**Rake grab for 12 to 25 t excavators**

**Who needs it**
- We sell excavator attachments through dealers. Clearing contractors want one tool to rake roots and rubble, then lift logs and scrap.
- It is a hydraulic rake grab: a fixed rake with one powered jaw that closes against it.
- Volume: 150 a year.

**Work**
- Clear a strip at least 1.2 m wide. Overall width at most 1.6 m.
- When raking, stones under 150 mm drop through and lumps over 250 mm stay.
- Open to at least 1,400 mm between tips. The jaw swings at least 160°, so it lies clear when raking.
- Hold a single 50 x 100 mm timber.
- Shut from fully open in under 4 s.

**Loads**
- 4 t payload, shared equally by rake and jaw, over the whole swing.
- 14 kN·m closing torque at the jaw's pivot over the whole swing.
- 80 kN raking force at the rake's tips; one tine may catch all of it.
- Mass at most 820 kg.

**Carrier**
- One double-acting circuit, 250 bar, 60 L/min. No electrical supply.
- Hoses end in female flat-face couplings, ISO 16028 size 12.5.
- The first coupler takes two 60 mm pins at 480 mm centres, the front one 124 mm lower. Two hooks take the front pin, in bays at least 80 mm wide within 402 mm. The rear lock needs 342 mm between supports; its place is provisional until the coupler's sheet arrives.
- Dealers must be able to supply the same grab for other couplers.

**Site and service**
- Soil, water, blows from stumps.
- A burst hose must not drop the load.
- The jaw comes off on site with hand tools, without opening the hydraulics.
- Every joint can be greased. The cylinder can be removed without cutting.

---

**What the loads ask**

I take the raking case first. If one tine catches all 80 kN, its weakest section is about 159 mm deep and 360 mm above the point of load. That is 28.8 kN·m on 20 × 159²/6 = 84,300 mm³, or 342 MPa. Structural steel would all but yield, with nothing left for blows and wear. The tines are therefore 20 mm wear plate of 450 HB, which yields at about 1,100 MPa, preheated for welding. At 25 mm they would see 274 MPa, but the grab would weigh 49 kg more. Only the centre tine is 25 mm thick, since its nose is the core of the keel.

The coupler feels the same force through a long lever. The load acts 1,237 mm below the rear pin and the pins, at 480 mm centres, are 464 mm apart on the level, so the front pin is pulled up with 80 × 1237/464 = 213 kN.

The jaw carries 2 t of the payload. Hung 601 mm from the pivot, that is 11.8 kN·m, so the 14 kN·m closing torque governs the cylinder's push.

**Seven tines**

Over a 1,350 mm spread, five tines would leave gaps of at least 315 mm and lose the 250 mm lumps. Nine would leave at most 149 mm and hold back the stones. Seven at 225 mm pitch leave 202 to 205 mm and put one tine on the centreline, where I need a strong bearing for the linkage. Midway between the tines the back plate ends 228 mm down, so the gaps below it stay open.

The jaw has four 20 mm tines at 234 mm pitch, which pass between those of the rake. Shut, the hollows of the jaw (R440) and the centre tine (R300) have centres 719 mm apart. That leaves a lens 440 + 300 − 719 = 21 mm thick, so a 50 mm timber is gripped.

**Turning a jaw through half a circle**

A cylinder pushing straight on the jaw's lever is the simplest drive. But over 173° a simple crank loses its arm at both ends, just where the jaw must start and hold. I use a bucket linkage instead: the cylinder swings two rockers, and a link carries their push over the pivot to the jaw. The ram's effective arm is then 95 mm fully open, 148 mm at best and 75 mm shut.

Pin friction may cut the shut arm to about 60 mm, an estimate still to be tested. A 100 mm bore gives 196 kN and only 11.8 kN·m there. A 110 mm bore gives 25 N/mm² × 9,503 mm² = 237 kN and 14.2 kN·m, so I take 110. At 60 L/min it moves at 105 mm/s, and the 360 mm used takes 3.4 s.

The rod is 50 mm. Even if the whole 992 mm between eyes were bare rod, Euler's load would be about 640 kN. The load-holding valve lets pressure rise to 320 bar under a blow, which is 304 kN, so there is a factor of 2.1. The barrel's wall is 10 mm, but 7.5 mm under the sockets for the valve's posts. There, 32 × 110/(2 × 7.5) gives 235 MPa in S355, before the port hole's own concentration. At a usual factor of about 2.5 the hole's edge would yield, so a fatigue sum must clear this wall before release, or it must be thicker.

At its best arm the jaw makes 35 kN·m, or 40 kN at the tips. One jaw tine taking all of that sees about 330 MPa, so the jaw's tines are wear plate too.

The link carries up to 373 kN. All six joints have 60 mm pins, induction hardened and ground, in case-hardened steel bushes. At the lever, 373 kN on two bushes 40 mm long is 78 MPa of bearing pressure. Each joint has a grease nipple, and the three joints with flanged bushes have O-rings against soil.

**A narrow frame inside a wide rake**

I could hang the cylinder outside, behind the jaw, but stumps would strike it. Most of it lies between two 20 mm cheeks 400 mm apart over their outsides, under a folded hood, and its rear end is pinned between two lugs behind them. The centre tine's nose, with a 25 mm plate on each side, forms a keel that carries the rockers. A 30 mm cross beam ties the keel to the cheeks.

The rear wall has a window 148 mm wide. The cylinder is 146 mm across at its widest, the bush of its base pin, so it draws out to the rear once its two pins and the hoses are off.

**Taking the jaw off**

A one-piece jaw would come off only by drawing the main pin and the link's pin, which opens greased joints to the soil. I split it. A carrier with two lever plates stays on the frame, and its forks straddle the jaw's cross tube. One 30 mm lock pin joins the two. Undoing an M20 nut releases it, and no hose is touched.

**The coupler's pull**

A welded top would tie the grab to one coupler, so the adapter is a folded 20 mm plate held by ten M20 countersunk screws. The front pin stands 115 mm ahead of its leg. The bend alone would have to take 213 kN × 115 mm on 432 × 20²/6 = 28,800 mm³. That is 851 MPa, and it would open. Two M24 bolts therefore hold the leg to 40 mm blocks welded inside the frame's front corners. Four ears support the front pin and leave two bays of 81 mm for the hooks.

**Oil**

A double load-holding valve sits under the barrel, joined to both ports by short steel pipes. A burst hose is upstream of it and can't release the jaw. Two DN12 hoses enter through small windows in the cheeks and loop to swivels on the adapter, which carry the male couplings. Slots in the belly guard let soil fall out.

**Making 150 a year**

This volume suits laser-cut plate, sawn tube and turned bar, welded in jigs. Castings would need new patterns for each change of size. Deck, hood and adapter are S355; the tines, the cheeks and the plates of jaw and linkage are wear plate.

The frame is welded and bored before the rake joins it, while it is only 432 mm wide and fits the mill. The keel is bored by itself, and a jig with mandrels then holds the bores parallel while deck, keel and tines are welded on. Rockers, link and carrier go in from the front and the cylinder from the rear. The jaw, adapter and hoses follow.

**Check against the brief**

- Width: met, 1,410 mm overall, with tines spanning 1,370 mm.
- Stones and lumps: met, with 202 to 205 mm between tines.
- Opening: met, about 1,480 mm between the nearest tip corners.
- Swing: met, 173°.
- Single timber: met, with the 21 mm lens.
- Closing time: met, 3.4 s at the full 60 L/min.
- Closing torque: to be tested. It is 17.8 kN·m shut without friction, but only about 14.2 with greased pins. Dry pins would leave less than the 14 asked for. If the test falls short, the bore or the linkage's shut arm must grow.
- Payload: met, if pin friction is as estimated. With the grab tilted so that the jaw's 2 t hang the full 601 mm out from the pivot, the load takes 11.8 kN·m and the jaw's own weight about 0.4. With 180° of swing, the ram's 188 kN pull would end on about 61 mm and give only 11.5 kN·m. The piston's inner stop, a long spigot on the barrel's base, and the adapter's two pads therefore end the opening 7° sooner. There the arm is 95 mm, or about 75 with friction, and the pull gives 14.1 kN·m. Near shut, a load between jaw and rake can only press the jaw open, and the push holds it with 14.2 kN·m.
- Raking: to be tested. The tines reach 342 MPa, and more if they are thinned further to save mass; the welds and the adapter's bolted leg have still to be worked out, and then need a pull test.
- Mass: missed. Adding up the pieces gives about 870 kg against 820. The keel, the closed frame and the bolted adapter bring that about, and the carrier's lift chart must allow for whatever the grab weighs. But 50 kg must still come off the plates; how thin the tines, the deck and the hood may go has to be worked out, for blows from stumps too.
- Coupler: pin sizes and bays met. The rear pin is to be checked against the coupler's sheet.
- Other couplers: met, each with its own adapter.
- Supply: met, one 250 bar circuit, ISO 16028 couplings and no electrics. The barrel's wall has still to pass its fatigue sum.
- Burst hose: to be tested with a loaded jaw.
- Soil, water and blows: to be tested. Two pads on the adapter stop the open jaw, but three of the six joints have no O-rings and rely on grease alone. Against a stump's blow from the side, a 20 mm tine has only 0.64 of the strength of a 25 mm one.
- Jaw removal, greasing and cylinder removal: met.

I haven't yet drawn those last 50 kg out of the model below. They hold up the grab's release.

design.py (build123d, millimetres) builds the pieces and their assembly, and ends with product, the parts list, where each made piece names the folder of its shop programs. Part 1 of 2:

FILE: design.py
"""Excavator rake grab for 12 to 25 t carriers: a fixed rake, and one jaw that a cylinder swings through a bucket linkage."""

import math

from build123d import *


# Side outlines are (y, z) from the jaw pivot, y toward the rake. (y, z) is a corner, (y, z, r) a round, a negative r a hollow.

# ---- Linkage
PIVOT_Z = 887  # jaw pivot above the rake's tips
A = (0, 0)  # jaw on frame
B = (905, 185)  # cylinder base
C = (114, 116)  # link on rockers
D = (82, -81)  # rockers on frame
E = (-46, 82)  # link on levers
F = (87, 209)  # rod on rockers
OPEN, SHUT = -79, 94  # jaw travel; further open, the ram's pull couldn't lift the payload
PIN_D, PIN_PLAY = 60, 0.2  # pressing closes a bush by 0.08 of that play
SEAT_D, MAIN_SEAT_D, PRESS = 68, 70, 0.09  # H7 bush seats, and the bushes' interference
BOSS_D, BOSS_EYE_R = 85, 52.5  # bosses at D and E, and the closed eyes round them
LEAD = 1  # lead-in chamfer of bores
PIN_LEAD = 2
WELD_PLAY = 0.38  # of a drawn tube or bright bar that is welded into a cut hole
LOCK_PLAY = 1  # of the lock pin and the cross tube in the levers
HORN_GAP = 0.7  # of the jaw's ribs to the pivot tube and the collars
END_PLAY = 0.5  # beside each bush flange and its shim
SHIM_T = 2  # chosen from 0.5 to 4 to suit each weldment's width

# ---- Rake
TINE_PITCH, TINE_T, CENTRE_T, NOSE_T = 225, 20, 25, 15  # the centre tine is the keel's core
RAKE_W = 1410
DECK_T, DECK_R, DECK_FRONT, DECK_REAR = 12, 36, 202, 920
DECK_LOW, DECK_HIGH = -62, 42  # its underside
DECK_FOLDS = [(45, DECK_HIGH), (560, DECK_HIGH), (773, DECK_LOW), (DECK_REAR, DECK_LOW)]
DECK_NOTCH = 100  # cut away under the cylinder to so far down its slope
TONGUE_TIP, TONGUE_ROOT = 20, 70  # widths of the deck's tongues beside the cheeks
BACK_TOP = (892, DECK_LOW)
TINE_BACK, THROAT = (335, -396, 480), (290, -463, -360)
TINE_TIP = [(383, -835), (349, -880), (354, -PIVOT_Z), (392, -885)]
OUTER_TINE_NOSE = [(445, DECK_HIGH), (640, -25, 195)]
INNER_TINE_NOSE = [(208, DECK_HIGH), (286, 3, 78)]
NOSE_PLATE = [(208, DECK_HIGH), (283, -60, 75), (455, -395, -190), (605, -272), (605, -50), (480, DECK_HIGH)]
BACK_T, BACK_DEPTH, BACK_GAP, BACK_LEG, BACK_LEG_W, BACK_R = 10, 375, 228, 260, 40, 30

# The centre tine's nose and a plate on each side of it make the keel, which carries the rockers. No bead lies on its neck
KEEL_T, KEEL_TOP, KEEL_LAP = 25, -14, -60
KEEL_NOSE = [(241, 37, -48), (150, -25, 50), (*D, BOSS_EYE_R), (161, -161, -56)]  # dips under the link, and arches over the shut jaw's tube
CENTRE_TINE_NOSE = [(300, KEEL_TOP), *KEEL_NOSE, (295, -145, 50), (345, -495, -300)]
KEEL_PLATE = [(560, KEEL_TOP - 10), *KEEL_NOSE, (295, -145, 40), (380, -125, 60), (560, -60)]

# ---- Frame
CHEEK_T, FRAME_W = 20, 400
FRAME_FRONT, FRAME_REAR, FRAME_TOP = 25, 735, 317
CHEEK_NOSE_R = 66
CHEEK_FOOT = [(*A, CHEEK_NOSE_R), (190, -108, -60), (300, -44, 46), (630, -30)]
CHEEK_BROW = (-70, 185, -95)
CHEEK_WINDOWS = [(50, 170, 92, 252), (250, 560, 92, 271), (612, 700, 60, 271)]  # y from, to, z from, to
WINDOW_R = 10
PIN_WAY_R = 38  # kept free round D and F, so that their pins draw out sideways; it scallops the cheek's foot
CHEEK_HOLE_D, CHEEK_HOLES = 8, [(130, 275), (480, 295), (585, 290), (585, 70), (130, 20)]
HOOD_T, HOOD_R, HOOD_W, HOOD_SEAT_W, HOOD_SEAT_END = 15, 30, 410, 432, 500
HOOD_LIP = (105, 30)  # where the lip starts, and its slope
HOOD_FOOT_Z = -30
HOOD_DRAIN = 30  # a half-round in its foot lets the water out
REAR_WINDOW = (148, 30, 272)  # width, z from, to; the cylinder comes out through it, between the lugs
DOUBLER_T, DOUBLER_R = 15, 56
GUSSET_T, GUSSET_Y, GUSSET_L = 15, 214, 488
GUSSET = [(0, 0), (GUSSET_L, 0), (GUSSET_L - 15, 12, 15), (668, 1011, -1000), (14, 254), (0, 254)]  # (out from the cheek, up from the deck)
GUSSET_WINDOW = [(40, 44, 10), (205, 50, 10), (208, 62, 10), (40, 170, 10)]
LUG_T, LUG_FRONT = 20, 722
LUG = [(FRAME_REAR + HOOD_T, -100), (870, -100), (870, -35), (*B, 48), (750, 287, 45), (LUG_FRONT, FRAME_TOP + HOOD_T), (LUG_FRONT, HOOD_FOOT_Z), (FRAME_REAR + HOOD_T, HOOD_FOOT_Z)]
BEAM_T, BEAM_Y, BEAM_TOP, BEAM_END, BEAM_BELLY = 30, 335, 55, -75, (60, -160)  # holds the keel down, half-lapped with it
BLOCK_T, BLOCK_LOW, BLOCK_END = 40, 150, (225, 262)  # in the frame's front corners, for the adapter's bolts
GUARD_T, GUARD_SLOT, GUARD_SLOT_PITCH = 8, (220, 20), 50  # under the valve and pipes; soil falls out through its slots

# ---- Adapter. It is bolted on, since each kind of coupler has its own. This one is for the tiltrotator's flat coupler, whose two hooks
# take the front pin in the outer bays, clear of the jaw. The rear lock is an estimate, to be drawn to that coupler's sheet
ADAPTER_T, ADAPTER_R, ADAPTER_W, ADAPTER_REAR, ADAPTER_LOW = 20, 20, 432, 516, 197
ADAPTER_NOTCH = (170, 272)  # width and top, for the link and the rod's pin
ADAPTER_PIN_D, ADAPTER_CENTRES, REAR_EAR_GAP = 60, 480, 342
FRONT_PIN, REAR_PIN_Z = (-110, 278), 402
EAR_T, EAR_ROUND, INNER_EAR_R, EAR_SHOULDER = 15, (-116, 270, 58), 39.5, -55
PIN_CAP_D, PIN_CAP_T = 82, 5
POST_Y, POST_W, POST_R, POST_LEAN = 185, 20, 24, 8  # the posts that carry the quick couplings
PAD_L, PAD_TOP = 50, 240
BLOCK_BOLT_Y, BLOCK_TAP = [130, 195], 38  # screws that go into the blocks
NUT_BOLT_X, NUT_BOLT_Y = 140, [275, 410, 470]  # screws with nuts
ADAPTER_BOLT_D, ADAPTER_BOLT_PITCH, ADAPTER_BOLT_HOLE, ADAPTER_BOLT_HEAD, ADAPTER_BOLT_L = 20, 2.5, 22, 41, 65
LEG_BOLT_Z, LEG_BOLT, LEG_BOLT_PITCH, LEG_BOLT_HOLE, LEG_WASHER_T = 226, (24, 50), 3, 26, 4  # they keep the leg from peeling when raking lifts the front pin

# ---- Jaw
JAW_PITCH, JAW_T, LEVER_GAP = 234, 20, 2
CROSS = (-170, -145)  # cross tube
TUBE_D, CROSS_WALL, PIVOT_WALL, CROSS_PROUD = 100, 10, 16, 3
PIVOT_FLAT = (10, 104)  # depth and length, for the link's eyes
JAW_FRONT, JAW_BACK = (112, -465, 500), (165, -535, -440)
JAW_TIP = [(-205, -853), (-160, -862), (-140, -853)]
JAW_HEAD = (-172, -146, 74)
COLLAR_R, COLLAR_T = 40, 20
HORN_TIP = (-94, 143, 7)
RIB_HORN = [(48, -68, 8), (*A, -TUBE_D / 2 - HORN_GAP), (-76, 27, 15), (*E, -COLLAR_R - HORN_GAP), HORN_TIP, (-96, 120, 18), (-130, -420, 255)]
WEB_T, WEB_R, WEB_UPPER, WEB_LOWER, WEB_ARCH_R, WEB_ARCH_TOP = 10, 30, (293, 32), (180, -14), 97, 86  # legs: length, lean
LOCK, LOCK_D, LOCK_HEAD = (-148, -41), 30, (50, 10)
LOCK_FLATS = 41  # a spanner holds the pin against its lock nut
LOCK_THREAD, LOCK_RELIEF, LOCK_CONE = (20, 2.5), (16.4, 4.15), (24, 6)  # the cone draws the holes into line
LEVER_T, PRONG_END, FORK_R = 20, -194, (TUBE_D + LOCK_PLAY) / 2
LEVER_BROW, LEVER_PRONG = (-72, 106, 40), (*CROSS, 85)
FORK = [(-225, PRONG_END), (-205, -139, -20), (*CROSS, -FORK_R), (CROSS[0] + FORK_R, PRONG_END)]  # the tube bears on a land at the front prong's root, and clears its tip
LEVER = [(*A, 68), (-45, 98, 54), LEVER_BROW, LEVER_PRONG, (-242, PRONG_END), *FORK, (-100, PRONG_END)]
JAW_LEAD = (7, 20)  # depth and length of the bevels that lead the horns past the prongs
MAIN_BUSH_L = 50

# ---- Link and rockers
EYE_T, EYE_R, LINK_T, LINK_GAP, ROCKER_T, LINK_EYE_R, PLATE_GAP = 40, 55, 25, 44, 20, 44, 1
BUSH_L, FLANGE, DIRT_SEAL = 40, (76, 2.5), (75, 6)  # an O-ring round each flange keeps the soil out
LINK = [(*E, BOSS_EYE_R), (37, 75, -30), (42, 51, -52.5), (*C, LINK_EYE_R), (86, 208, -37), (-4, 184, 42)]
ROCKER = [(85, -79, 53), (165, 75, 74), (75, 212, 53), (72, 121, 35), (64, 32, -52.5), (72, -70, 44)]  # a bell crank, deepest at the link's pin
FLAG_T, FLAG_R, FLAG_ARM, FLAG_TAIL, FLAG_BOLT = 6, 35, 46, 13, 10
MAIN_FLAG_T, MAIN_FLAG_R, MAIN_FLAG_ARM, MAIN_FLAG_TAIL, MAIN_FLAG_BOLT = 10, 45, 59, 17, 12
FLAG_TURN = {"A": 0, "B": -110, "C": 170, "D": 10, "E": 90, "F": -20}
THRUST = {"B": 0, "C": 15, "D": 55, "F": 0}  # each pin is welded to its flag with the grease hole square to this, on the neutral axis
END_CAP_D, END_CAP_T, END_BOLT, END_BOLT_DEPTH = 74, 5, 12, 21
NIPPLE_D, NIPPLE_PITCH, NIPPLE_DEPTH = 10, 1, 9  # DIN 71412 M10 x 1
GREASE_D, GREASE_GROOVE, BASE_GROOVE_X = 5, (62, 4), 40
LOCK_WASHER_T = 2  # of a wedge-lock pair
LINK_NIPPLE_TURN = 150
SPOT_D, NIPPLE_RECESS = 18, 4  # spot face under a nipple, and its depth in a pin

# ---- Cylinder 110/50 x 360; places along it count from the base pin
BORE, BARREL_D, ROD_D, STROKE = 110, 130, 50, 360.2
HONED_BORE, ROD_PLAY = BORE + 0.05, 0.08  # H8, f8
SHUT_LENGTH = 631.8  # between the eyes; the piston comes home within the pins' play, so the stop pads take blows but not the ram's pull
ROD_EYE_L, EYE_BEVEL = 56, 16
BASE_TAIL, BARREL_FROM, BASE_SPIGOT, BASE_CONE, BASE_BEVEL = 44, 46, 17.8, 8, 9  # the spigot is the piston's inner stop
BASE_PORT, BASE_DUCT_R = 18, 45  # the rear port, and the duct from it to the piston
PISTON_L, PISTON_D, PISTON_NECK = 55, 109.4, (76, 3)
BAND_W, BAND_T = 15, 1.5  # guide strips; at full stroke the outer two lie 84 apart
PISTON_SEAL, PISTON_BANDS = (25, 6.3, 94.5), (6, 36)  # groove: from, width, diameter
ROD_SOCKET, PISTON_RING = 14, (45.5, 3.9, 54.8)
PISTON_SCREW, PISTON_SCREW_PITCH, PISTON_SCREW_SEAT, ROD_TAP = (24, 50), 3, (38, 30), 46
# The barrel's bore alone centres the gland. The nut only holds it in, and has 1 of play round it.
GLAND_NOSE, GLAND_NECK, GLAND_FLANGE, GLAND_TAIL, GLAND_BORE = 48, (90, 12), (122, 8), (78, 24), 50.5
GLAND_RING, BACK_UP_T = (17, 6.4, 103.6), 1.4  # the back-up ring lies behind the O-ring
GUIDE_BANDS, ROD_SEAL = (5, 35), (56, 11, 60)
WIPER, WIPER_LIP = (72, 5, 58), (55.5, 8)  # ISO 6195 A: groove, and the lip's bore and height
HEAD_D, HEAD_SOCKET, HEAD_BEVEL, HEAD_RELIEF, HEAD_THREAD = 144, 12, 5, (126, 6), (125, 2)
NUT_BORE, SPANNER_HOLE, SPANNER_CIRCLE = 80, (8, 8), 102
PORT_D, PORT_FLAT = 10, 62.5
PORT_BOSS = (32, 18)
G12, G12_DEPTH, BONDED_SEAL = (20.955, 1.814), 14, (21.5, 28.7, 2.5)  # G1/2 port, ISO 228 and ISO 1179
VALVE, VALVE_BOLTS, VALVE_BOLT = (56, 32, 210), 160, (10, 50)  # width, height, length, and its bolts' centres
PIPE_D, PIPE_WALL, PIPE_SOCKET, UNION_FLATS = 16, 2.5, 16, 30  # ISO 8434-1, 16S
BANJO_D, BANJO_ARM, UNION_L = 32, 48, 26
HOSE_D, FERRULE_L, SWIVEL_L, COUPLING_L = 22, 62, 170, 66
COUPLING_X, COUPLING_Z = 222, 452
BULKHEAD, BULKHEAD_L, BULKHEAD_END = (24, 1.5), 44, 14  # M24 x 1.5 with the 24 degree cone and the thread length of ISO 8434-1, 16S
HOSE_WAY = [(190, 655, 105), (280, 672, 160), (315, 695, 275), (298, 678, 385), (256, 590, 448)]

# ---- Sizes that follow
CHEEK_X, FRAME_INSIDE = (FRAME_W - CHEEK_T) / 2, FRAME_W - 2 * CHEEK_T
BLOCK_X = (FRAME_INSIDE - BLOCK_T) / 2
DECK_TOP = DECK_HIGH + DECK_T
HOOD_TOP = FRAME_TOP + HOOD_T
ADAPTER_TOP = HOOD_TOP + ADAPTER_T
ADAPTER_FACE = FRAME_FRONT - ADAPTER_T
HOOD_FOLDS = [(FRAME_FRONT + 10, FRAME_TOP - (HOOD_LIP[0] - FRAME_FRONT - 10) * math.tan(math.radians(HOOD_LIP[1]))), (HOOD_LIP[0], FRAME_TOP), (FRAME_REAR, FRAME_TOP), (FRAME_REAR, HOOD_FOOT_Z)]
ADAPTER_FOLDS = [(FRAME_FRONT, ADAPTER_LOW), (FRAME_FRONT, HOOD_TOP), (ADAPTER_REAR, HOOD_TOP)]
REAR_PIN = (FRONT_PIN[0] + math.sqrt(ADAPTER_CENTRES**2 - (REAR_PIN_Z - FRONT_PIN[1]) ** 2), REAR_PIN_Z)
NUT_BOLTS = [(side * NUT_BOLT_X, y) for side in (-1, 1) for y in NUT_BOLT_Y]
ADAPTER_BOLTS = NUT_BOLTS + [(side * BLOCK_X, y) for side in (-1, 1) for y in BLOCK_BOLT_Y]
WEB_W = JAW_PITCH - JAW_T
LEVER_X = (WEB_W - LEVER_T) / 2 - LEVER_GAP
CROSS_L = 3 * JAW_PITCH + JAW_T + 2 * CROSS_PROUD
LINK_X, LUG_X = (LINK_GAP + LINK_T) / 2, (REAR_WINDOW[0] + LUG_T) / 2
ROCKER_X = LINK_X + (LINK_T + ROCKER_T) / 2 + PLATE_GAP
SEAL_GAP = FLANGE[1] + SHIM_T + END_PLAY
PIVOT_TUBE_L = FRAME_INSIDE - 2 * SEAL_GAP
LINK_BOSS_L = 2 * (LEVER_X - SEAL_GAP) - LEVER_T
ROCKER_BOSS_L = 2 * (ROCKER_X - SEAL_GAP) - ROCKER_T
ROD_BUSH_L, EYE_BUSH_L = LINK_GAP + 2 * LINK_T, REAR_WINDOW[0] - 2 * PLATE_GAP
GREASE_SLOT = GREASE_GROOVE[0] / 2 - 0.1  # from the axis
EYE_BUSH_GROOVES = [EYE_BUSH_L / 2 + side * BASE_GROOVE_X for side in (-1, 1)]
MAIN_PIN_X = FRAME_W / 2 + DOUBLER_T  # faces that the flags lie on
LEVER_PIN_X, ROCKER_PIN_X, BASE_PIN_X = LEVER_X + LEVER_T / 2 + COLLAR_T, ROCKER_X + ROCKER_T / 2, LUG_X + LUG_T / 2
MAIN_PIN_L = 2 * MAIN_PIN_X + MAIN_FLAG_T + 3
LEVER_PIN_L, ROCKER_PIN_L, BASE_PIN_L = 2 * LEVER_PIN_X + FLAG_T + 3, 2 * ROCKER_PIN_X + FLAG_T, 2 * BASE_PIN_X + FLAG_T + 3
INNER_EAR_X = LEVER_X + (LEVER_T + EAR_T) / 2
LOCK_X = (JAW_PITCH + JAW_T) / 2
LOCK_SHOULDER, LOCK_L = LOCK_HEAD[1] + 2 * LOCK_X + PLATE_GAP, LOCK_HEAD[1] + 2 * LOCK_X + 32
HORN_BEVEL = ((HORN_TIP[0], HORN_TIP[1] + HORN_TIP[2]), 180, *JAW_LEAD, JAW_T)  # a point of the edge, its heading, depth, length, plate
PRONG_BEVEL = ((CROSS[0], PRONG_END), 0, *JAW_LEAD, LEVER_T)
ROD_EYE_BEVEL = ((ROD_EYE_L, 0), 90, EYE_BEVEL, EYE_BEVEL, EYE_T)
PISTON_HOME = BARREL_FROM + BASE_SPIGOT
GLAND_FROM = PISTON_HOME + PISTON_L + STROKE
BARREL_L = GLAND_FROM + GLAND_NOSE - BARREL_FROM
GLAND_L = GLAND_NOSE + GLAND_FLANGE[1] + GLAND_TAIL[1]
HEAD_FROM, HEAD_L = GLAND_FROM + GLAND_NOSE - HEAD_SOCKET, HEAD_SOCKET + GLAND_FLANGE[1] + GLAND_TAIL[1]
ROD_L = SHUT_LENGTH - ROD_EYE_L - (PISTON_HOME + PISTON_L - ROD_SOCKET)
PISTON_GROOVES = [PISTON_SEAL, *[(start, BAND_W, BORE - 2 * BAND_T) for start in PISTON_BANDS]]
GLAND_GROOVES = [*[(start, BAND_W, ROD_D + 2 * BAND_T) for start in GUIDE_BANDS], ROD_SEAL, WIPER]
PORTS = (BASE_PORT, GLAND_FROM + GLAND_NECK[1] / 2)
VALVE_MIDDLE = sum(PORTS) / 2
VALVE_POSTS, VALVE_POST_L = [VALVE_MIDDLE + side * VALVE_BOLTS / 2 for side in (-1, 1)], PORT_BOSS[1] + BONDED_SEAL[2]
PORT_FACE = PORT_FLAT + PORT_BOSS[1]
BANJO_GRIP = VALVE[1] + 2 * BONDED_SEAL[2]
PIPE_Y = PORT_FACE + BANJO_GRIP / 2
PIPE_FROM = VALVE[2] / 2 + UNION_L - PIPE_SOCKET  # from the valve's middle
PIPE_L = PORTS[1] - VALVE_MIDDLE - BANJO_ARM + PIPE_SOCKET - PIPE_FROM
EXTENSION = math.dist(B, F) - SHUT_LENGTH

ON_BASE = (Align.CENTER, Align.CENTER, Align.MIN)


def polar(centre, length, degrees):
    return (centre[0] + length * math.cos(math.radians(degrees)), centre[1] + length * math.sin(math.radians(degrees)))


def tangent(a, b):
    """The straight from one corner or round to the next: its two ends and its heading."""
    ra, rb = (s[2] if len(s) > 2 else 0 for s in (a, b))
    heading = math.degrees(math.atan2(b[1] - a[1], b[0] - a[0]) - math.asin((rb - ra) / math.dist(a[:2], b[:2])))
    return polar(a, ra, heading - 90), polar(b, rb, heading - 90), heading


def outline(stations):
    """A face whose edge runs anticlockwise through corners and round rounds, with straights between them."""
    straights = [tangent(a, b) for a, b in zip(stations, stations[1:] + stations[:1])]
    with BuildSketch() as sketch:
        with BuildLine():
            for station, before, after in zip(stations, straights[-1:] + straights, straights):
                if len(station) > 2:
                    way = math.copysign(1, station[2])
                    sweep = way * (way * (after[2] - before[2]) % 360)
                    ThreePointArc(before[1], polar(station, station[2], before[2] + sweep / 2 - 90), after[0])
                Line(after[0], after[1])
        make_face()
    return sketch.sketch


def folds(corners, thickness, radius):
    """Both faces of a folded plate as stations. The corners lie on the first; the metal is on their left."""
    headings = [tangent(a, b)[2] for a, b in zip(corners, corners[1:])]
    near, far = [corners[0]], [polar(corners[0], thickness, headings[0] + 90)]
    for corner, before, after in zip(corners[1:], headings, headings[1:]):
        turn = (after - before + 180) % 360 - 180
        r = radius + thickness if turn > 0 else -radius
        centre = polar(corner, r / math.cos(math.radians(turn / 2)), before + turn / 2 + 90)
        near.append((*centre, r))
        far.append((*centre, thickness - r))
    return near + [corners[-1]], [polar(corners[-1], thickness, headings[-1] + 90)] + far[::-1]


def folded(corners, thickness, radius):
    near, far = folds(corners, thickness, radius)
    return outline(near + far)


def bevels(at, heading, depth, length, thickness):
    """The two wedges that thin a plate toward a straight edge. The metal is on the edge's left."""
    with BuildPart() as wedges:
        with BuildSketch(Plane((*at, thickness / 2), x_dir=(*polar((0, 0), 1, heading + 90), 0), z_dir=(*polar((0, 0), 1, heading), 0))):
            Polygon((0, thickness / 2 - depth), (length, thickness / 2), (0, thickness / 2), align=None)
            mirror(about=Plane.XZ)
        extrude(amount=TUBE_D, both=True)
    return wedges.part


def rims(part, radius, z):
    """The full circles of that radius at that height."""
    return [e for e in part.edges().filter_by(GeomType.CIRCLE) if e.is_closed and abs(e.radius - radius) < 1e-3 and abs(e.arc_center.Z - z) < 1e-3]


DECK_UNDER, DECK_OVER = folds(DECK_FOLDS, DECK_T, DECK_R)
UNDER_DECK = [(*bend[:2], -bend[2]) for bend in DECK_UNDER[2:0:-1]]
DECK_SLOPE = tangent(*DECK_FOLDS[1:3])[2]
NOTCH_END = polar(DECK_FOLDS[1], DECK_NOTCH, DECK_SLOPE)
GUARD_FROM, GUARD_L = BEAM_Y + BEAM_T, round(NOTCH_END[0]) - BEAM_Y - BEAM_T - 5
UNDER_HOOD = [(*bend[:2], -bend[2]) for bend in folds(HOOD_FOLDS, HOOD_T, HOOD_R)[0][2:0:-1]]
LIP_END = polar(HOOD_FOLDS[0], -10 / math.cos(math.radians(HOOD_LIP[1])), HOOD_LIP[1])
BACK_HEADING = tangent(TINE_BACK, BACK_TOP)[2]
WEB_KNEE = polar(CROSS, WEB_UPPER[0], 270 - WEB_UPPER[1])
WEB_TURN = WEB_UPPER[1] - WEB_LOWER[1]
WEB_FOLDS = [
    polar(polar(CROSS, TUBE_D / 2, 270 - WEB_UPPER[1]), WEB_T / 2, 180 - WEB_UPPER[1]),
    polar(WEB_KNEE, WEB_T / 2 / math.cos(math.radians(WEB_TURN / 2)), 180 - WEB_UPPER[1] + WEB_TURN / 2),
    polar(polar(WEB_KNEE, WEB_LOWER[0], 270 - WEB_LOWER[1]), WEB_T / 2, 180 - WEB_LOWER[1]),
]


def below_deck():
    """The deck's section with all that lies below it."""
    return outline([(DECK_FOLDS[0][0], -300), (DECK_REAR, -300)] + DECK_OVER)


def within_hood():
    """The hood's rear bend with all that it encloses."""
    return outline([(HOOD_SEAT_END, HOOD_FOOT_Z), (FRAME_REAR + HOOD_T, HOOD_FOOT_Z), (FRAME_REAR - HOOD_R, FRAME_TOP - HOOD_R, HOOD_R + HOOD_T), (HOOD_SEAT_END, HOOD_TOP)])




def make_outer_tine():
    with BuildPart() as tine:
        extrude(outline([*TINE_TIP, TINE_BACK, BACK_TOP, *UNDER_DECK, *OUTER_TINE_NOSE, THROAT]), TINE_T)
    return tine.part


def make_inner_tine():
    with BuildPart() as tine:
        extrude(outline([*TINE_TIP, TINE_BACK, BACK_TOP, *UNDER_DECK, *INNER_TINE_NOSE, THROAT]), TINE_T)
    return tine.part


def keel(stations, thickness):
    """A plate of the keel, with the boss's hole and the slot for the cross beam."""
    with BuildPart() as plate:
        with BuildSketch():
            add(outline(stations))
            with Locations(D):
                Circle((BOSS_D + WELD_PLAY) / 2, mode=Mode.SUBTRACT)
            with Locations((BEAM_Y + BEAM_T / 2, KEEL_LAP)):
                Rectangle(BEAM_T + PLATE_GAP, BEAM_TOP - KEEL_LAP, align=(Align.CENTER, Align.MIN), mode=Mode.SUBTRACT)
        extrude(amount=thickness)
    return plate.part


def make_centre_tine():
    return keel([*TINE_TIP, TINE_BACK, BACK_TOP, UNDER_DECK[0], NOTCH_END, (NOTCH_END[0], KEEL_TOP), *CENTRE_TINE_NOSE, THROAT], CENTRE_T)


def make_keel_plate():
    return keel(KEEL_PLATE, KEEL_T)


def make_nose_plate():
    with BuildPart() as plate:
        with BuildSketch():
            add(outline(NOSE_PLATE))
            add(outline([*TINE_TIP, TINE_BACK, BACK_TOP, *UNDER_DECK, *OUTER_TINE_NOSE, THROAT]), mode=Mode.SUBTRACT)
        extrude(amount=NOSE_T)
    return plate.part


def make_back_plate():
    with BuildPart() as plate:
        with BuildSketch() as sketch:
            Rectangle(RAKE_W, BACK_DEPTH, align=(Align.CENTER, Align.MIN))
            with Locations((0, BACK_LEG)):
                Rectangle(6 * TINE_PITCH - BACK_LEG_W, BACK_DEPTH, align=(Align.CENTER, Align.MIN), mode=Mode.SUBTRACT)
            with Locations(*[((k - 2.5) * TINE_PITCH, BACK_GAP) for k in range(6)]):
                RectangleRounded(TINE_PITCH - BACK_LEG_W, BACK_DEPTH, BACK_R, align=(Align.CENTER, Align.MIN), mode=Mode.SUBTRACT)
            fillet(sketch.vertices().group_by(Axis.Y)[-1], BACK_LEG_W / 2)
        extrude(amount=BACK_T)
    return plate.part


def make_deck():
    with BuildPart() as deck:
        extrude(folded(DECK_FOLDS, DECK_T, DECK_R), RAKE_W / 2, both=True)
        front, half = DECK_FOLDS[0][0], FRAME_W / 2
        with BuildSketch(Plane.XZ.offset(-DECK_TOP)):
            wing = [(front, half + TONGUE_TIP), (DECK_FRONT, half + TONGUE_ROOT), (DECK_FRONT, RAKE_W / 2), (front, RAKE_W / 2)]
            Polygon(*wing, align=None)
            mirror(about=Plane.XZ)
            Rectangle(2 * DECK_FOLDS[1][0], FRAME_W)
        extrude(amount=2 * DECK_T, mode=Mode.SUBTRACT)
        with Locations(Pos(*DECK_FOLDS[1]) * Rot(0, 0, DECK_SLOPE)):
            Box(2 * DECK_NOTCH, 6 * DECK_T, FRAME_W, mode=Mode.SUBTRACT)
    return deck.part


# ---- Frame


def make_cheek():
    step = polar(NOTCH_END, DECK_T, DECK_SLOPE + 90)
    heel = polar(step, (FRAME_REAR - step[0]) / math.cos(math.radians(DECK_SLOPE)), DECK_SLOPE)
    with BuildPart() as cheek:
        with BuildSketch():
            add(outline([*CHEEK_FOOT, (CHEEK_FOOT[-1][0], step[1]), step, heel, *UNDER_HOOD, LIP_END, CHEEK_BROW]))
            add(outline([(*D, PIN_WAY_R), (*polar(D, FLAG_ARM, FLAG_TURN["D"]), FLAG_TAIL + PIN_WAY_R - FLAG_R)]), mode=Mode.SUBTRACT)
            for y0, y1, z0, z1 in CHEEK_WINDOWS:
                with Locations((y0, z0)):
                    RectangleRounded(y1 - y0, z1 - z0, WINDOW_R, align=Align.MIN, mode=Mode.SUBTRACT)
        extrude(amount=CHEEK_T)
        with Locations(*CHEEK_HOLES):
            Hole(CHEEK_HOLE_D / 2)
        Hole(PIN_D / 2)
        chamfer(rims(cheek, PIN_D / 2, 0), LEAD)
        with Locations((MAIN_FLAG_ARM, 0)):
            Hole(MAIN_FLAG_BOLT / 2)
    return cheek.part


def doubler(bore, radius, arm, tail, bolt, thickness):
    """A teardrop that lengthens a pin's bore and takes its flag's bolt."""
    with BuildPart() as piece:
        extrude(outline([(0, 0, radius), (arm, 0, tail)]), thickness)
        Hole(bore / 2)
        chamfer(rims(piece, bore / 2, 0), LEAD)
        with Locations((arm, 0)):
            Hole(bolt / 2)
    return piece.part


def make_pivot_doubler():
    return doubler(PIN_D, DOUBLER_R, MAIN_FLAG_ARM, MAIN_FLAG_TAIL + 5, MAIN_FLAG_BOLT, DOUBLER_T)


def make_hood():
    with BuildPart() as hood:
        extrude(folded(HOOD_FOLDS, HOOD_T, HOOD_R), HOOD_SEAT_W / 2, both=True)
        with Locations(*[(HOOD_SEAT_END, 0, side * (HOOD_W + HOOD_SEAT_W) / 4) for side in (-1, 1)]):
            Box(FRAME_REAR, 3 * HOOD_TOP, (HOOD_SEAT_W - HOOD_W) / 2, align=(Align.MIN, Align.CENTER, Align.CENTER), mode=Mode.SUBTRACT)
        width, low, high = REAR_WINDOW
        with BuildSketch(Plane.YZ.offset(FRAME_REAR)):
            with Locations(((low + high) / 2, 0)):
                RectangleRounded(high - low, width, 2 * WINDOW_R)
            with Locations((HOOD_FOOT_Z, 0)):
                Circle(HOOD_DRAIN / 2)
        extrude(amount=HOOD_T, mode=Mode.SUBTRACT)
        with Locations(*[Plane((y, HOOD_TOP, x), z_dir=(0, 1, 0)) for x, y in ADAPTER_BOLTS]):
            Hole(ADAPTER_BOLT_HOLE / 2, HOOD_T)
    return hood.part


def make_gusset():
    with BuildPart() as gusset:
        with BuildSketch():
            add(outline(GUSSET))
            add(outline(GUSSET_WINDOW), mode=Mode.SUBTRACT)
        extrude(amount=GUSSET_T)
    return gusset.part


def make_cylinder_lug():
    with BuildPart() as lug:
        with BuildSketch():
            add(outline(LUG))
            add(below_deck(), mode=Mode.SUBTRACT)
            add(within_hood(), mode=Mode.SUBTRACT)
        extrude(amount=LUG_T)
        with Locations(B):
            Hole(PIN_D / 2)
        chamfer(rims(lug, PIN_D / 2, LUG_T), LEAD)
        with Locations(polar(B, FLAG_ARM, FLAG_TURN["B"])):
            Hole(FLAG_BOLT / 2)
    return lug.part


def tube(diameter, wall, length):
    with BuildPart() as piece:
        Cylinder(diameter / 2, length, align=ON_BASE)
        Hole(diameter / 2 - wall)
    return piece.part


def make_cross_beam():
    half = [BEAM_BELLY, (FRAME_INSIDE / 2, BEAM_END), (FRAME_INSIDE / 2, BEAM_TOP)]
    with BuildPart() as beam:
        with BuildSketch():
            Polygon(*half, *[(-x, z) for x, z in half[::-1]], align=None)
            with Locations((0, KEEL_LAP)):
                Rectangle(CENTRE_T + 2 * KEEL_T + PLATE_GAP, KEEL_LAP - BEAM_BELLY[1], align=(Align.CENTER, Align.MAX), mode=Mode.SUBTRACT)
        extrude(amount=BEAM_T)
    return beam.part


def make_belly_guard():
    with BuildPart() as guard:
        with BuildSketch():
            Rectangle(FRAME_INSIDE, GUARD_L)
            with Locations(*[(side * k * GUARD_SLOT_PITCH, 0) for side in (-1, 1) for k in (1, 2, 3)]):
                SlotOverall(*GUARD_SLOT, rotation=90, mode=Mode.SUBTRACT)
        extrude(amount=GUARD_T)
    return guard.part


def make_nose_block():
    """It is jigged flush with the cheek's front edge. Its foot backs the front post down to where that widens, and the horns pass inside it."""
    with BuildPart() as block:
        extrude(outline([(FRAME_FRONT, BLOCK_LOW), (F[0] - PIN_WAY_R, BLOCK_LOW), (*F, -PIN_WAY_R), BLOCK_END, (BLOCK_END[0], FRAME_TOP), (*UNDER_HOOD[1][:2], HOOD_R), LIP_END]), BLOCK_T)
        with Locations(Plane((FRAME_FRONT, LEG_BOLT_Z, BLOCK_T / 2), z_dir=(-1, 0, 0))):
            Hole(LEG_BOLT[0] / 2, F[0] - FRAME_FRONT)
        with Locations(*[Plane((y, FRAME_TOP, BLOCK_T / 2), z_dir=(0, 1, 0)) for y in BLOCK_BOLT_Y]):
            Hole(ADAPTER_BOLT_D / 2, BLOCK_TAP)
            Hole((ADAPTER_BOLT_D - ADAPTER_BOLT_PITCH) / 2)  # tap drill
    return block.part


def make_rocker_boss():
    with BuildPart() as boss:
        Cylinder(BOSS_D / 2, ROCKER_BOSS_L, align=ON_BASE)
        Hole(SEAT_D / 2)
        chamfer(rims(boss, SEAT_D / 2, 0) + rims(boss, SEAT_D / 2, ROCKER_BOSS_L), LEAD)
    return boss.part


# ---- Adapter


def make_adapter_plate():
    with BuildPart() as plate:
        extrude(folded(ADAPTER_FOLDS, ADAPTER_T, ADAPTER_R), ADAPTER_W / 2, both=True)
        width, top = ADAPTER_NOTCH
        with BuildSketch(Plane.YZ.offset(ADAPTER_FACE)):
            with Locations((ADAPTER_LOW, 0)):
                RectangleRounded(2 * (top - ADAPTER_LOW), width, 2 * WINDOW_R)
        extrude(amount=ADAPTER_T, mode=Mode.SUBTRACT)
        with Locations(*[Plane((y, ADAPTER_TOP, x), z_dir=(0, 1, 0)) for x, y in ADAPTER_BOLTS]):
            CounterSinkHole(ADAPTER_BOLT_HOLE / 2, ADAPTER_BOLT_HEAD / 2, ADAPTER_T, 90)
        with Locations(*[Plane((ADAPTER_FACE, LEG_BOLT_Z, side * BLOCK_X), z_dir=(-1, 0, 0)) for side in (-1, 1)]):
            Hole(LEG_BOLT_HOLE / 2, ADAPTER_T)
    return plate.part


def leg_ear(nose):
    with BuildPart() as ear:
        with BuildSketch():
            add(outline([(ADAPTER_FACE + 12, ADAPTER_LOW), (ADAPTER_FACE + 12, ADAPTER_TOP), (EAR_SHOULDER, ADAPTER_TOP), nose, (ADAPTER_FACE, ADAPTER_LOW)]))
            add(folded(ADAPTER_FOLDS, ADAPTER_T, ADAPTER_R), mode=Mode.SUBTRACT)
            with Locations(FRONT_PIN):
                Circle((ADAPTER_PIN_D + WELD_PLAY) / 2, mode=Mode.SUBTRACT)
        extrude(amount=EAR_T)
    return ear.part


def make_front_ear():
    return leg_ear(EAR_ROUND)


def make_inner_ear():
    return leg_ear((*FRONT_PIN, INNER_EAR_R))


def make_rear_ear():
    y = REAR_PIN[0]
    with BuildPart() as ear:
        extrude(outline([(y - 125, ADAPTER_TOP), (y + 145, ADAPTER_TOP), (y + 145, ADAPTER_TOP + 20), (*REAR_PIN, 50), (y - 125, ADAPTER_TOP + 20)]), EAR_T)
        with Locations(REAR_PIN):
            Hole((ADAPTER_PIN_D + WELD_PLAY) / 2)
    return ear.part


def bar(diameter, length):
    with BuildPart() as piece:
        Cylinder(diameter / 2, length, align=ON_BASE)
    return piece.part


def make_front_adapter_pin():
    return bar(ADAPTER_PIN_D, ADAPTER_W)


def make_rear_adapter_pin():
    return bar(ADAPTER_PIN_D, REAR_EAR_GAP + 2 * EAR_T)


def make_pin_cap():
    return bar(PIN_CAP_D, PIN_CAP_T)


def make_hose_post():
    eye_at = (0, COUPLING_Z - ADAPTER_TOP)
    with BuildPart() as post:
        extrude(outline([(-POST_LEAN - POST_W, 0), (-POST_LEAN, 0), (22, eye_at[1] - 46, -20), (*eye_at, POST_R)]), EAR_T)
        with Locations(eye_at):
            Hole((BULKHEAD[0] + 1) / 2)
    return post.part


def make_stop_pad():
    """Its foot lies on the lever's front edge when the jaw is open, and clears the lever's brow as that swings past."""
    start, _, heading = tangent(LEVER_BROW, LEVER_PRONG)
    start = polar(A, math.hypot(*start), math.degrees(math.atan2(start[1], start[0])) + OPEN)
    foot = [(y, start[1] + (y - start[0]) * math.tan(math.radians(heading + OPEN))) for y in (ADAPTER_FACE - PAD_L, ADAPTER_FACE - 20)]
    with BuildPart() as pad:
        extrude(outline([*foot, (ADAPTER_FACE, ADAPTER_LOW), (ADAPTER_FACE, PAD_TOP), (foot[0][0], PAD_TOP - 20)]), LEVER_T)
    return pad.part


# ---- Jaw


def make_jaw_tine():
    with BuildPart() as tine:
        extrude(outline([*JAW_TIP, JAW_BACK, JAW_HEAD, JAW_FRONT]), JAW_T)
        with Locations(CROSS):
            Hole((TUBE_D + WELD_PLAY) / 2)
    return tine.part


def make_jaw_rib():
    """An inner tine. Its horn bears on the lever's collar when the jaw grips, and its lobe on the pivot tube when it prises open."""
    with BuildPart() as rib:
        extrude(outline([*JAW_TIP, JAW_BACK, *RIB_HORN, JAW_FRONT]), JAW_T)
        with Locations(CROSS):
            Hole((TUBE_D + WELD_PLAY) / 2)
        with Locations(LOCK):
            Hole((LOCK_D + LOCK_PLAY) / 2)
        add(bevels(*HORN_BEVEL), mode=Mode.SUBTRACT)
    return rib.part


def make_jaw_web():
    with BuildPart() as web:
        extrude(folded(WEB_FOLDS, WEB_T, WEB_R), WEB_W / 2, both=True)
        down = polar((0, 0), 1, 270 - WEB_LOWER[1])
        with BuildSketch(Plane((*WEB_KNEE, 0), x_dir=(*down, 0), z_dir=(-down[1], down[0], 0))):
            with Locations((WEB_ARCH_TOP + WEB_ARCH_R, 0)):
                Circle(WEB_ARCH_R)
        extrude(amount=WEB_T, both=True, mode=Mode.SUBTRACT)
    return web.part


def make_cross_tube():
    return tube(TUBE_D, CROSS_WALL, CROSS_L)


def make_lock_pin():
    """The nut tightens on its shoulder, so that it doesn't draw the ribs together."""
    (head_d, head_t), (cone_d, cone_l) = LOCK_HEAD, LOCK_CONE
    with BuildPart() as pin:
        Cylinder(head_d / 2, head_t, align=ON_BASE)
        Cylinder(LOCK_D / 2, LOCK_SHOULDER - cone_l, align=ON_BASE)
        with Locations((0, 0, LOCK_SHOULDER - cone_l)):
            Cone(LOCK_D / 2, cone_d / 2, cone_l, align=ON_BASE)
        Cylinder(LOCK_THREAD[0] / 2, LOCK_L, align=ON_BASE)
        chamfer(rims(pin, head_d / 2, 0) + rims(pin, LOCK_THREAD[0] / 2, LOCK_L), PIN_LEAD)
        with BuildSketch(Plane.XY.offset(LOCK_SHOULDER)):
            Circle(LOCK_THREAD[0] / 2)
            Circle(LOCK_RELIEF[0] / 2, mode=Mode.SUBTRACT)
        extrude(amount=LOCK_RELIEF[1], mode=Mode.SUBTRACT)
        Box(head_d, LOCK_FLATS, LOCK_L, align=ON_BASE, mode=Mode.INTERSECT)
    return pin.part


# ---- Jaw carrier, link and rockers


def make_lever():
    """Its fork straddles the jaw's cross tube."""
    with BuildPart() as lever:
        extrude(outline(LEVER), LEVER_T)
        Hole((TUBE_D + WELD_PLAY) / 2)
        with Locations(LOCK):
            Hole((LOCK_D + LOCK_PLAY) / 2)
        with Locations(E):
            Hole(PIN_D / 2)
        chamfer(rims(lever, PIN_D / 2, 0), LEAD)
        with Locations(polar(E, FLAG_ARM, FLAG_TURN["E"])):
            Hole(FLAG_BOLT / 2)
        add(bevels(*PRONG_BEVEL), mode=Mode.SUBTRACT)
    return lever.part


def make_lever_collar():
    return doubler(PIN_D, COLLAR_R, FLAG_ARM, FLAG_TAIL + 2, FLAG_BOLT, COLLAR_T)


def make_pivot_tube():
    with BuildPart() as piece:
        Cylinder(TUBE_D / 2, PIVOT_TUBE_L, align=ON_BASE)
        Hole(TUBE_D / 2 - PIVOT_WALL)
        with Locations((0, 0, 0), (0, 0, PIVOT_TUBE_L)):
            Cylinder(MAIN_SEAT_D / 2, 2 * MAIN_BUSH_L, mode=Mode.SUBTRACT)
        chamfer(rims(piece, MAIN_SEAT_D / 2, 0) + rims(piece, MAIN_SEAT_D / 2, PIVOT_TUBE_L), LEAD)
        with Locations(Plane((TUBE_D / 2, 0, PIVOT_TUBE_L / 2), z_dir=(1, 0, 0))):
            CounterBoreHole(NIPPLE_D / 2, SPOT_D / 2, 1, TUBE_D / 2)
        with Locations((0, -TUBE_D / 2, PIVOT_TUBE_L / 2)):
            Box(TUBE_D, 2 * PIVOT_FLAT[0], PIVOT_FLAT[1], mode=Mode.SUBTRACT)
    return piece.part


def make_link_plate():
    with BuildPart() as plate:
        with BuildSketch():
            add(outline(LINK))
            with Locations(E):
                Circle((BOSS_D + WELD_PLAY) / 2, mode=Mode.SUBTRACT)
        extrude(amount=LINK_T)
        with Locations(C):
            Hole(SEAT_D / 2)
        chamfer(rims(plate, SEAT_D / 2, 0), LEAD)
    return plate.part


def make_link_boss():
    with BuildPart() as boss:
        Cylinder(BOSS_D / 2, LINK_BOSS_L, align=ON_BASE)
        Hole(SEAT_D / 2)
        chamfer(rims(boss, SEAT_D / 2, 0) + rims(boss, SEAT_D / 2, LINK_BOSS_L), LEAD)
        with Locations(Plane((BOSS_D / 2, 0, LINK_BOSS_L / 2), z_dir=(1, 0, 0))):
            CounterBoreHole(NIPPLE_D / 2, SPOT_D / 2, 1, BOSS_D / 2)
    return boss.part


ROCKER_PINS = {"C": C, "D": D, "F": F}
ROCKER_BOLTS = [polar(at, FLAG_ARM, FLAG_TURN[name]) for name, at in ROCKER_PINS.items()]


def make_rocker():
    with BuildPart() as rocker:
        extrude(outline(ROCKER), ROCKER_T)
        with Locations(C, D, F):
            Hole(PIN_D / 2)
        chamfer(rims(rocker, PIN_D / 2, ROCKER_T), LEAD)
        with Locations(*ROCKER_BOLTS):
            Hole(FLAG_BOLT / 2)
    return rocker.part


# ---- Bushes, pins and keepers


def bush(seat, length, grooves, flanged=False):
    """A flange lies below z = 0. A flanged bush gets its grease from the other end, by a slot to the groove."""
    start, (groove_d, groove_w) = -FLANGE[1] * flanged, GREASE_GROOVE
    with BuildPart() as piece:
        Cylinder((seat + PRESS) / 2, length, align=ON_BASE)
        if flanged:
            with Locations((0, 0, start)):
                Cylinder(FLANGE[0] / 2, FLANGE[1], align=ON_BASE)
        Hole(PIN_D / 2)
        chamfer(rims(piece, PIN_D / 2, start) + rims(piece, PIN_D / 2, length) + rims(piece, (seat + PRESS) / 2, length), LEAD)
        with Locations(*[(0, 0, z) for z in grooves]):
            Cylinder(groove_d / 2, groove_w, mode=Mode.SUBTRACT)
            if flanged:
                Box(GREASE_SLOT, groove_w, length, align=(Align.MIN, Align.CENTER, Align.MIN), mode=Mode.SUBTRACT)
    return piece.part


def make_main_bush():
    return bush(MAIN_SEAT_D, MAIN_BUSH_L, [MAIN_BUSH_L / 2], flanged=True)


def make_flanged_bush():
    return bush(SEAT_D, BUSH_L, [BUSH_L / 2], flanged=True)


def make_eye_bush():
    """It stands out on both sides, and keeps the barrel midway between the lugs. Either way round, one groove meets the pin's grease hole."""
    return bush(SEAT_D, EYE_BUSH_L, EYE_BUSH_GROOVES)


def make_rod_bush():
    """It spans the rockers' gap: one through the rod's eye, and one through both of the link's plates, with the groove between them."""
    return bush(SEAT_D, ROD_BUSH_L, [ROD_BUSH_L / 2])


def make_shim():
    return tube(FLANGE[0], (FLANGE[0] - PIN_D - END_PLAY) / 2, SHIM_T)


def pin(diameter, length, greased=(), end_bolt=False):
    """The flag is welded on at z = 0. Grease goes in there and comes out at the given heights."""
    with BuildPart() as piece:
        Cylinder((diameter - PIN_PLAY) / 2, length, align=ON_BASE)
        chamfer(piece.edges().filter_by(GeomType.CIRCLE), PIN_LEAD)
        if greased:
            Cylinder((NIPPLE_D - NIPPLE_PITCH) / 2, length if end_bolt else greased[-1] + GREASE_D, align=ON_BASE, mode=Mode.SUBTRACT)
            Cylinder(NIPPLE_D / 2, NIPPLE_RECESS + NIPPLE_DEPTH, align=ON_BASE, mode=Mode.SUBTRACT)
            Cylinder(SPOT_D / 2, NIPPLE_RECESS, align=ON_BASE, mode=Mode.SUBTRACT)
            with Locations(*[Plane((0, 0, z), z_dir=(0, 1, 0)) for z in greased]):
                Cylinder(GREASE_D / 2, diameter, align=ON_BASE, mode=Mode.SUBTRACT)
        if end_bolt:
            with Locations((0, 0, length)):
                Hole(END_BOLT / 2, END_BOLT_DEPTH)
                Hole(10.2 / 2, length / 2)  # tap drill
    return piece.part


ROCKER_PIN_GREASE = [FLAG_T + ROCKER_PIN_X]
BASE_PIN_GREASE = [FLAG_T + BASE_PIN_X - BASE_GROOVE_X]


def make_main_pin():
    return pin(PIN_D, MAIN_PIN_L)


def make_lever_pin():
    return pin(PIN_D, LEVER_PIN_L)


def make_rocker_pin():
    return pin(PIN_D, ROCKER_PIN_L, ROCKER_PIN_GREASE, end_bolt=True)


def make_base_pin():
    return pin(PIN_D, BASE_PIN_L, BASE_PIN_GREASE)


def flag(bore, radius, arm, tail, bolt, thickness):
    with BuildPart() as piece:
        extrude(outline([(0, 0, radius), (arm, 0, tail)]), thickness)
        Hole((bore - PIN_PLAY + WELD_PLAY) / 2)
        with Locations((arm, 0)):
            Hole((bolt + 1) / 2)
    return piece.part


def make_main_flag():
    return flag(PIN_D, MAIN_FLAG_R, MAIN_FLAG_ARM, MAIN_FLAG_TAIL, MAIN_FLAG_BOLT, MAIN_FLAG_T)


def make_flag():
    return flag(PIN_D, FLAG_R, FLAG_ARM, FLAG_TAIL, FLAG_BOLT, FLAG_T)


def make_end_cap():
    return tube(END_CAP_D, (END_CAP_D - END_BOLT - 1) / 2, END_CAP_T)


# ---- Cylinder


def make_rod_eye():
    """Its foot is bevelled from both sides, and welded through to the rod."""
    with BuildPart() as eye:
        extrude(outline([(0, 0, EYE_R), (ROD_EYE_L, -ROD_D / 2), (ROD_EYE_L, ROD_D / 2)]), EYE_T)
        Hole(SEAT_D / 2)
        chamfer(rims(eye, SEAT_D / 2, 0), LEAD)
        add(bevels(*ROD_EYE_BEVEL), mode=Mode.SUBTRACT)
    return eye.part


def underside(z):
    return Plane((0, -BARREL_D / 2, z), z_dir=(0, -1, 0))


def make_barrel():
    with BuildPart() as barrel:
        Cylinder(BARREL_D / 2, BARREL_L, align=ON_BASE)
        Hole(HONED_BORE / 2)
        chamfer(rims(barrel, HONED_BORE / 2, BARREL_L), PIN_LEAD)
        with Locations(*[underside(s - BARREL_FROM) for s in (*VALVE_POSTS, PORTS[1])]):
            Hole((PORT_BOSS[0] + 1) / 2, BARREL_D / 2 - PORT_FLAT)
        with Locations(underside(PORTS[1] - BARREL_FROM)):
            Hole(PORT_D / 2, BARREL_D / 2)
    return barrel.part


def make_barrel_base():
    """The base pin goes through it at z = 0. Its spigot backs the bevel weld to the barrel."""
    with BuildPart() as base:
        with Locations((0, 0, -BASE_TAIL)):
            Cylinder(BARREL_D / 2, BASE_TAIL + BARREL_FROM, align=ON_BASE)
        Cylinder(BORE / 2 - 0.1, PISTON_HOME, align=ON_BASE)
        chamfer(rims(base, BARREL_D / 2, -BASE_TAIL), BASE_CONE)
        chamfer(rims(base, BARREL_D / 2, BARREL_FROM), BASE_BEVEL)
        chamfer(rims(base, BORE / 2 - 0.1, PISTON_HOME), LEAD)
        with Locations(Plane.YZ):
            Hole(SEAT_D / 2)
        with Locations(underside(BASE_PORT)):
            CounterBoreHole(PORT_D / 2, (PORT_BOSS[0] + 1) / 2, BARREL_D / 2 - PORT_FLAT, (BARREL_D + PORT_D) / 2 - BASE_DUCT_R)
        with Locations((0, -BASE_DUCT_R, PISTON_HOME)):
            Hole(PORT_D / 2, PISTON_HOME - BASE_PORT)
    return base.part

def make_barrel_head():
    # The nut's thread lies in a ring that is socketed over the barrel, since the lathe takes 300 mm
    with BuildPart() as head:
        Cylinder(HEAD_D / 2, HEAD_L, align=ON_BASE)
        Hole(HEAD_THREAD[0] / 2)
        Cylinder(HEAD_RELIEF[0] / 2, HEAD_SOCKET + HEAD_RELIEF[1], align=ON_BASE, mode=Mode.SUBTRACT)
        Cylinder((BARREL_D + WELD_PLAY) / 2, HEAD_SOCKET, align=ON_BASE, mode=Mode.SUBTRACT)
        chamfer(rims(head, (BARREL_D + WELD_PLAY) / 2, 0), HEAD_BEVEL)  # weld groove
    return head.part


def make_port_boss():
    return tube(PORT_BOSS[0], (PORT_BOSS[0] - G12[0]) / 2, PORT_BOSS[1])


def make_valve_post():
    return tube(PORT_BOSS[0], (PORT_BOSS[0] - VALVE_BOLT[0]) / 2, VALVE_POST_L)


def make_gland():
    (neck_d, neck_l), pilot = GLAND_NECK, BORE - 0.1
    with BuildPart() as gland:
        Cylinder(neck_d / 2, GLAND_NOSE, align=ON_BASE)
        with Locations((0, 0, neck_l)):
            Cylinder(pilot / 2, GLAND_NOSE - neck_l, align=ON_BASE)
        with Locations((0, 0, GLAND_NOSE)):
            Cylinder(GLAND_FLANGE[0] / 2, GLAND_FLANGE[1], align=ON_BASE)
            Cylinder(GLAND_TAIL[0] / 2, GLAND_L - GLAND_NOSE, align=ON_BASE)
        Hole(GLAND_BORE / 2)
        chamfer(rims(gland, pilot / 2, neck_l) + rims(gland, GLAND_TAIL[0] / 2, GLAND_L) + rims(gland, GLAND_BORE / 2, 0), LEAD)
        for start, width, diameter in [*GLAND_GROOVES, (WIPER[0], WIPER_LIP[1], WIPER_LIP[0])]:
            with Locations((0, 0, start)):
                Cylinder(diameter / 2, width, align=ON_BASE, mode=Mode.SUBTRACT)
        with BuildSketch(Plane.XY.offset(GLAND_RING[0])):
            Circle(BORE / 2)
            Circle(GLAND_RING[2] / 2, mode=Mode.SUBTRACT)
        extrude(amount=GLAND_RING[1], mode=Mode.SUBTRACT)
    return gland.part


def make_gland_nut():
    d, length = HEAD_THREAD[0], GLAND_TAIL[1]
    with BuildPart() as nut:
        Cylinder(d / 2, length, align=ON_BASE)
        Hole(NUT_BORE / 2)
        chamfer(rims(nut, d / 2, 0), LEAD)
        with Locations((0, 0, length)):
            with PolarLocations(SPANNER_CIRCLE / 2, 4, 45):
                Hole(SPANNER_HOLE[0] / 2, SPANNER_HOLE[1])
    return nut.part


def make_piston():
    neck_d, neck_l = PISTON_NECK
    with BuildPart() as piston:
        Cylinder(neck_d / 2, PISTON_L, align=ON_BASE)
        with Locations((0, 0, neck_l)):
            Cylinder(PISTON_D / 2, PISTON_L - neck_l, align=ON_BASE)
        chamfer(rims(piston, PISTON_D / 2, neck_l) + rims(piston, PISTON_D / 2, PISTON_L), LEAD)
        for start, width, diameter in PISTON_GROOVES:
            with BuildSketch(Plane.XY.offset(start)):
                Circle(BORE / 2)
                Circle(diameter / 2, mode=Mode.SUBTRACT)
            extrude(amount=width, mode=Mode.SUBTRACT)
        with Locations((0, 0, PISTON_L)):
            CounterBoreHole((PISTON_SCREW[0] + 1) / 2, ROD_D / 2, ROD_SOCKET)
        chamfer(rims(piston, ROD_D / 2, PISTON_L), LEAD)
        Cylinder(PISTON_SCREW_SEAT[0] / 2, PISTON_SCREW_SEAT[1], align=ON_BASE, mode=Mode.SUBTRACT)
        with Locations((0, 0, PISTON_RING[0])):
            Cylinder(PISTON_RING[2] / 2, PISTON_RING[1], align=ON_BASE, mode=Mode.SUBTRACT)
    return piston.part


def make_piston_rod():
    with BuildPart() as rod:
        Cylinder((ROD_D - ROD_PLAY) / 2, ROD_L, align=ON_BASE)
        chamfer(rims(rod, (ROD_D - ROD_PLAY) / 2, 0), PIN_LEAD)
        Cylinder(PISTON_SCREW[0] / 2, ROD_TAP, align=ON_BASE, mode=Mode.SUBTRACT)
        Cylinder((PISTON_SCREW[0] - PISTON_SCREW_PITCH) / 2, ROD_TAP + 8, align=ON_BASE, mode=Mode.SUBTRACT)  # tap drill
    return rod.part


def make_pipe():
    return tube(PIPE_D, PIPE_WALL, PIPE_L)


# ---- Bought parts


def make_ring(inner, outer, width):
    return tube(outer, (outer - inner) / 2, width)


def make_split_ring(inner, outer, width):
    with BuildPart() as ring:
        add(make_ring(inner, outer, width))
        Box(3, outer, width, align=(Align.CENTER, Align.MIN, Align.MIN), mode=Mode.SUBTRACT)
    return ring.part


def make_u_cup(inner, outer, width):
    """Its lips point to -z, toward the oil."""
    with BuildPart() as seal:
        add(make_ring(inner, outer, width))
        with BuildSketch():
            Circle(outer / 2 - 1.8)
            Circle(inner / 2 + 1.8, mode=Mode.SUBTRACT)
        extrude(amount=width / 2, mode=Mode.SUBTRACT)
    return seal.part


def make_wiper():
    """Its heel lies in the groove, and its lip stands out along +z."""
    heel, heel_l, rod, (bore, height) = WIPER[2] / 2 + 0.2, WIPER[1] - 0.6, ROD_D / 2, WIPER_LIP
    with BuildPart() as wiper:
        with BuildSketch(Plane.XZ):
            Polygon((rod + 0.5, 0), (heel, 0), (heel, heel_l), (bore / 2 - 0.2, heel_l), (rod + 0.6, height), (rod - 0.4, height), (rod - 0.4, height - 2), (rod + 0.5, heel_l), align=None)
        revolve(axis=Axis.Z)
    return wiper.part


def make_o_ring(bore, cord):
    with BuildPart() as ring:
        Torus((bore + cord) / 2, cord / 2)
    return ring.part


def make_hex_bolt(d, length, flats, head):
    with BuildPart() as bolt:
        with BuildSketch():
            RegularPolygon(flats / 2, 6, major_radius=False)
        extrude(amount=head)
        Cone(flats / 2 + head * math.sqrt(3), flats / 2, head, align=ON_BASE, mode=Mode.INTERSECT)
        with Locations((0, 0, -length)):
            Cylinder(d / 2, length, align=ON_BASE)
    return bolt.part


def make_nut(d, flats, height, collar=0):
    with BuildPart() as nut:
        with BuildSketch():
            RegularPolygon(flats / 2, 6, major_radius=False)
        extrude(amount=height)
        if collar:
            Cylinder(0.46 * flats, height + collar, align=ON_BASE)
        Hole(d / 2)
    return nut.part


def make_cap_screw(d, length):
    with BuildPart() as screw:
        Cylinder(0.75 * d, d, align=ON_BASE)
        with Locations((0, 0, -length)):
            Cylinder(d / 2, length, align=ON_BASE)
        with BuildSketch(Plane.XY.offset(d)):
            RegularPolygon(19 / 2, 6, major_radius=False)
        extrude(amount=-d / 2, mode=Mode.SUBTRACT)
    return screw.part


def make_adapter_screw():
    """ISO 10642 M20; z = 0 is the top of the countersink."""
    cone = (ADAPTER_BOLT_HEAD - ADAPTER_BOLT_D) / 2
    with BuildPart() as screw:
        with Locations((0, 0, -cone)):
            Cone(ADAPTER_BOLT_D / 2, ADAPTER_BOLT_HEAD / 2 - 0.5, cone - 0.5, align=ON_BASE)
        with Locations((0, 0, -ADAPTER_BOLT_L)):
            Cylinder(ADAPTER_BOLT_D / 2, ADAPTER_BOLT_L - cone, align=ON_BASE)
        with BuildSketch():
            RegularPolygon(12 / 2, 6, major_radius=False)
        extrude(amount=-7, mode=Mode.SUBTRACT)
    return screw.part


def make_grease_nipple():
    with BuildPart() as nipple:
        with BuildSketch():
            RegularPolygon(11 / 2, 6, major_radius=False)
        extrude(amount=3)
        with Locations((0, 0, -5.5)):
            Cylinder(NIPPLE_D / 2, 5.5, align=ON_BASE)
        Cylinder(2.4, 8, align=ON_BASE)
        with Locations((0, 0, 7.5)):
            Sphere(3.25)
    return nipple.part


def make_valve():
    """Z runs along the cylinder. Each hose feeds the pipe at one end, through its cartridge."""
    width, height, length = VALVE
    with BuildPart() as valve:
        Box(width, height, length)
        fillet(valve.edges().filter_by(Axis.Y), 3)
        for side in (-1, 1):
            with BuildSketch(Plane((side * width / 2, 0, side * length / 4), z_dir=(side, 0, 0))):  # cartridge
                RegularPolygon(12, 6, major_radius=False)
            extrude(amount=22)
            end = Plane((0, 0, side * length / 2), z_dir=(0, 0, side))
            with BuildSketch(end):  # cutting-ring union
                RegularPolygon(UNION_FLATS / 2, 6, major_radius=False)
            extrude(amount=UNION_L)
            with Locations(end.offset(UNION_L)):
                CounterBoreHole(PORT_D / 2, PIPE_D / 2, PIPE_SOCKET, UNION_L + 12)
            with Locations(Plane((side * width / 2, 0, 0), z_dir=(side, 0, 0))):
                Hole(G12[0] / 2, G12_DEPTH)
            with Locations(Plane((0, 0, side * VALVE_BOLTS / 2), z_dir=(0, 1, 0))):
                Hole((VALVE_BOLT[0] + 1) / 2)
            duct = [(8, -8), (18, -8), (18, length / 2 - 5), (-5, length / 2 - 5), (-5, length / 2 - 15), (8, length / 2 - 15)]
            with BuildSketch(Plane.XZ):
                Polygon(*[(side * x, side * z) for x, z in duct], align=None)
            extrude(amount=5, both=True, mode=Mode.SUBTRACT)
    return valve.part


def make_banjo():
    """Z is its bolt's axis; the pipe comes in along X."""
    with BuildPart() as banjo:
        Cylinder(BANJO_D / 2, VALVE[1])
        with BuildSketch(Plane.YZ):
            Circle(10)
        extrude(amount=BANJO_ARM)
        with BuildSketch(Plane.YZ.offset(BANJO_ARM)):
            RegularPolygon(UNION_FLATS / 2, 6, major_radius=False)
        extrude(amount=-PIPE_SOCKET - 4)
        Hole(G12[0] / 2 + 0.05)
        Cylinder(12.5, 12, mode=Mode.SUBTRACT)
        with Locations(Plane((BANJO_ARM, 0, 0), z_dir=(1, 0, 0))):
            CounterBoreHole(PORT_D / 2, PIPE_D / 2, PIPE_SOCKET, BANJO_ARM)
    return banjo.part
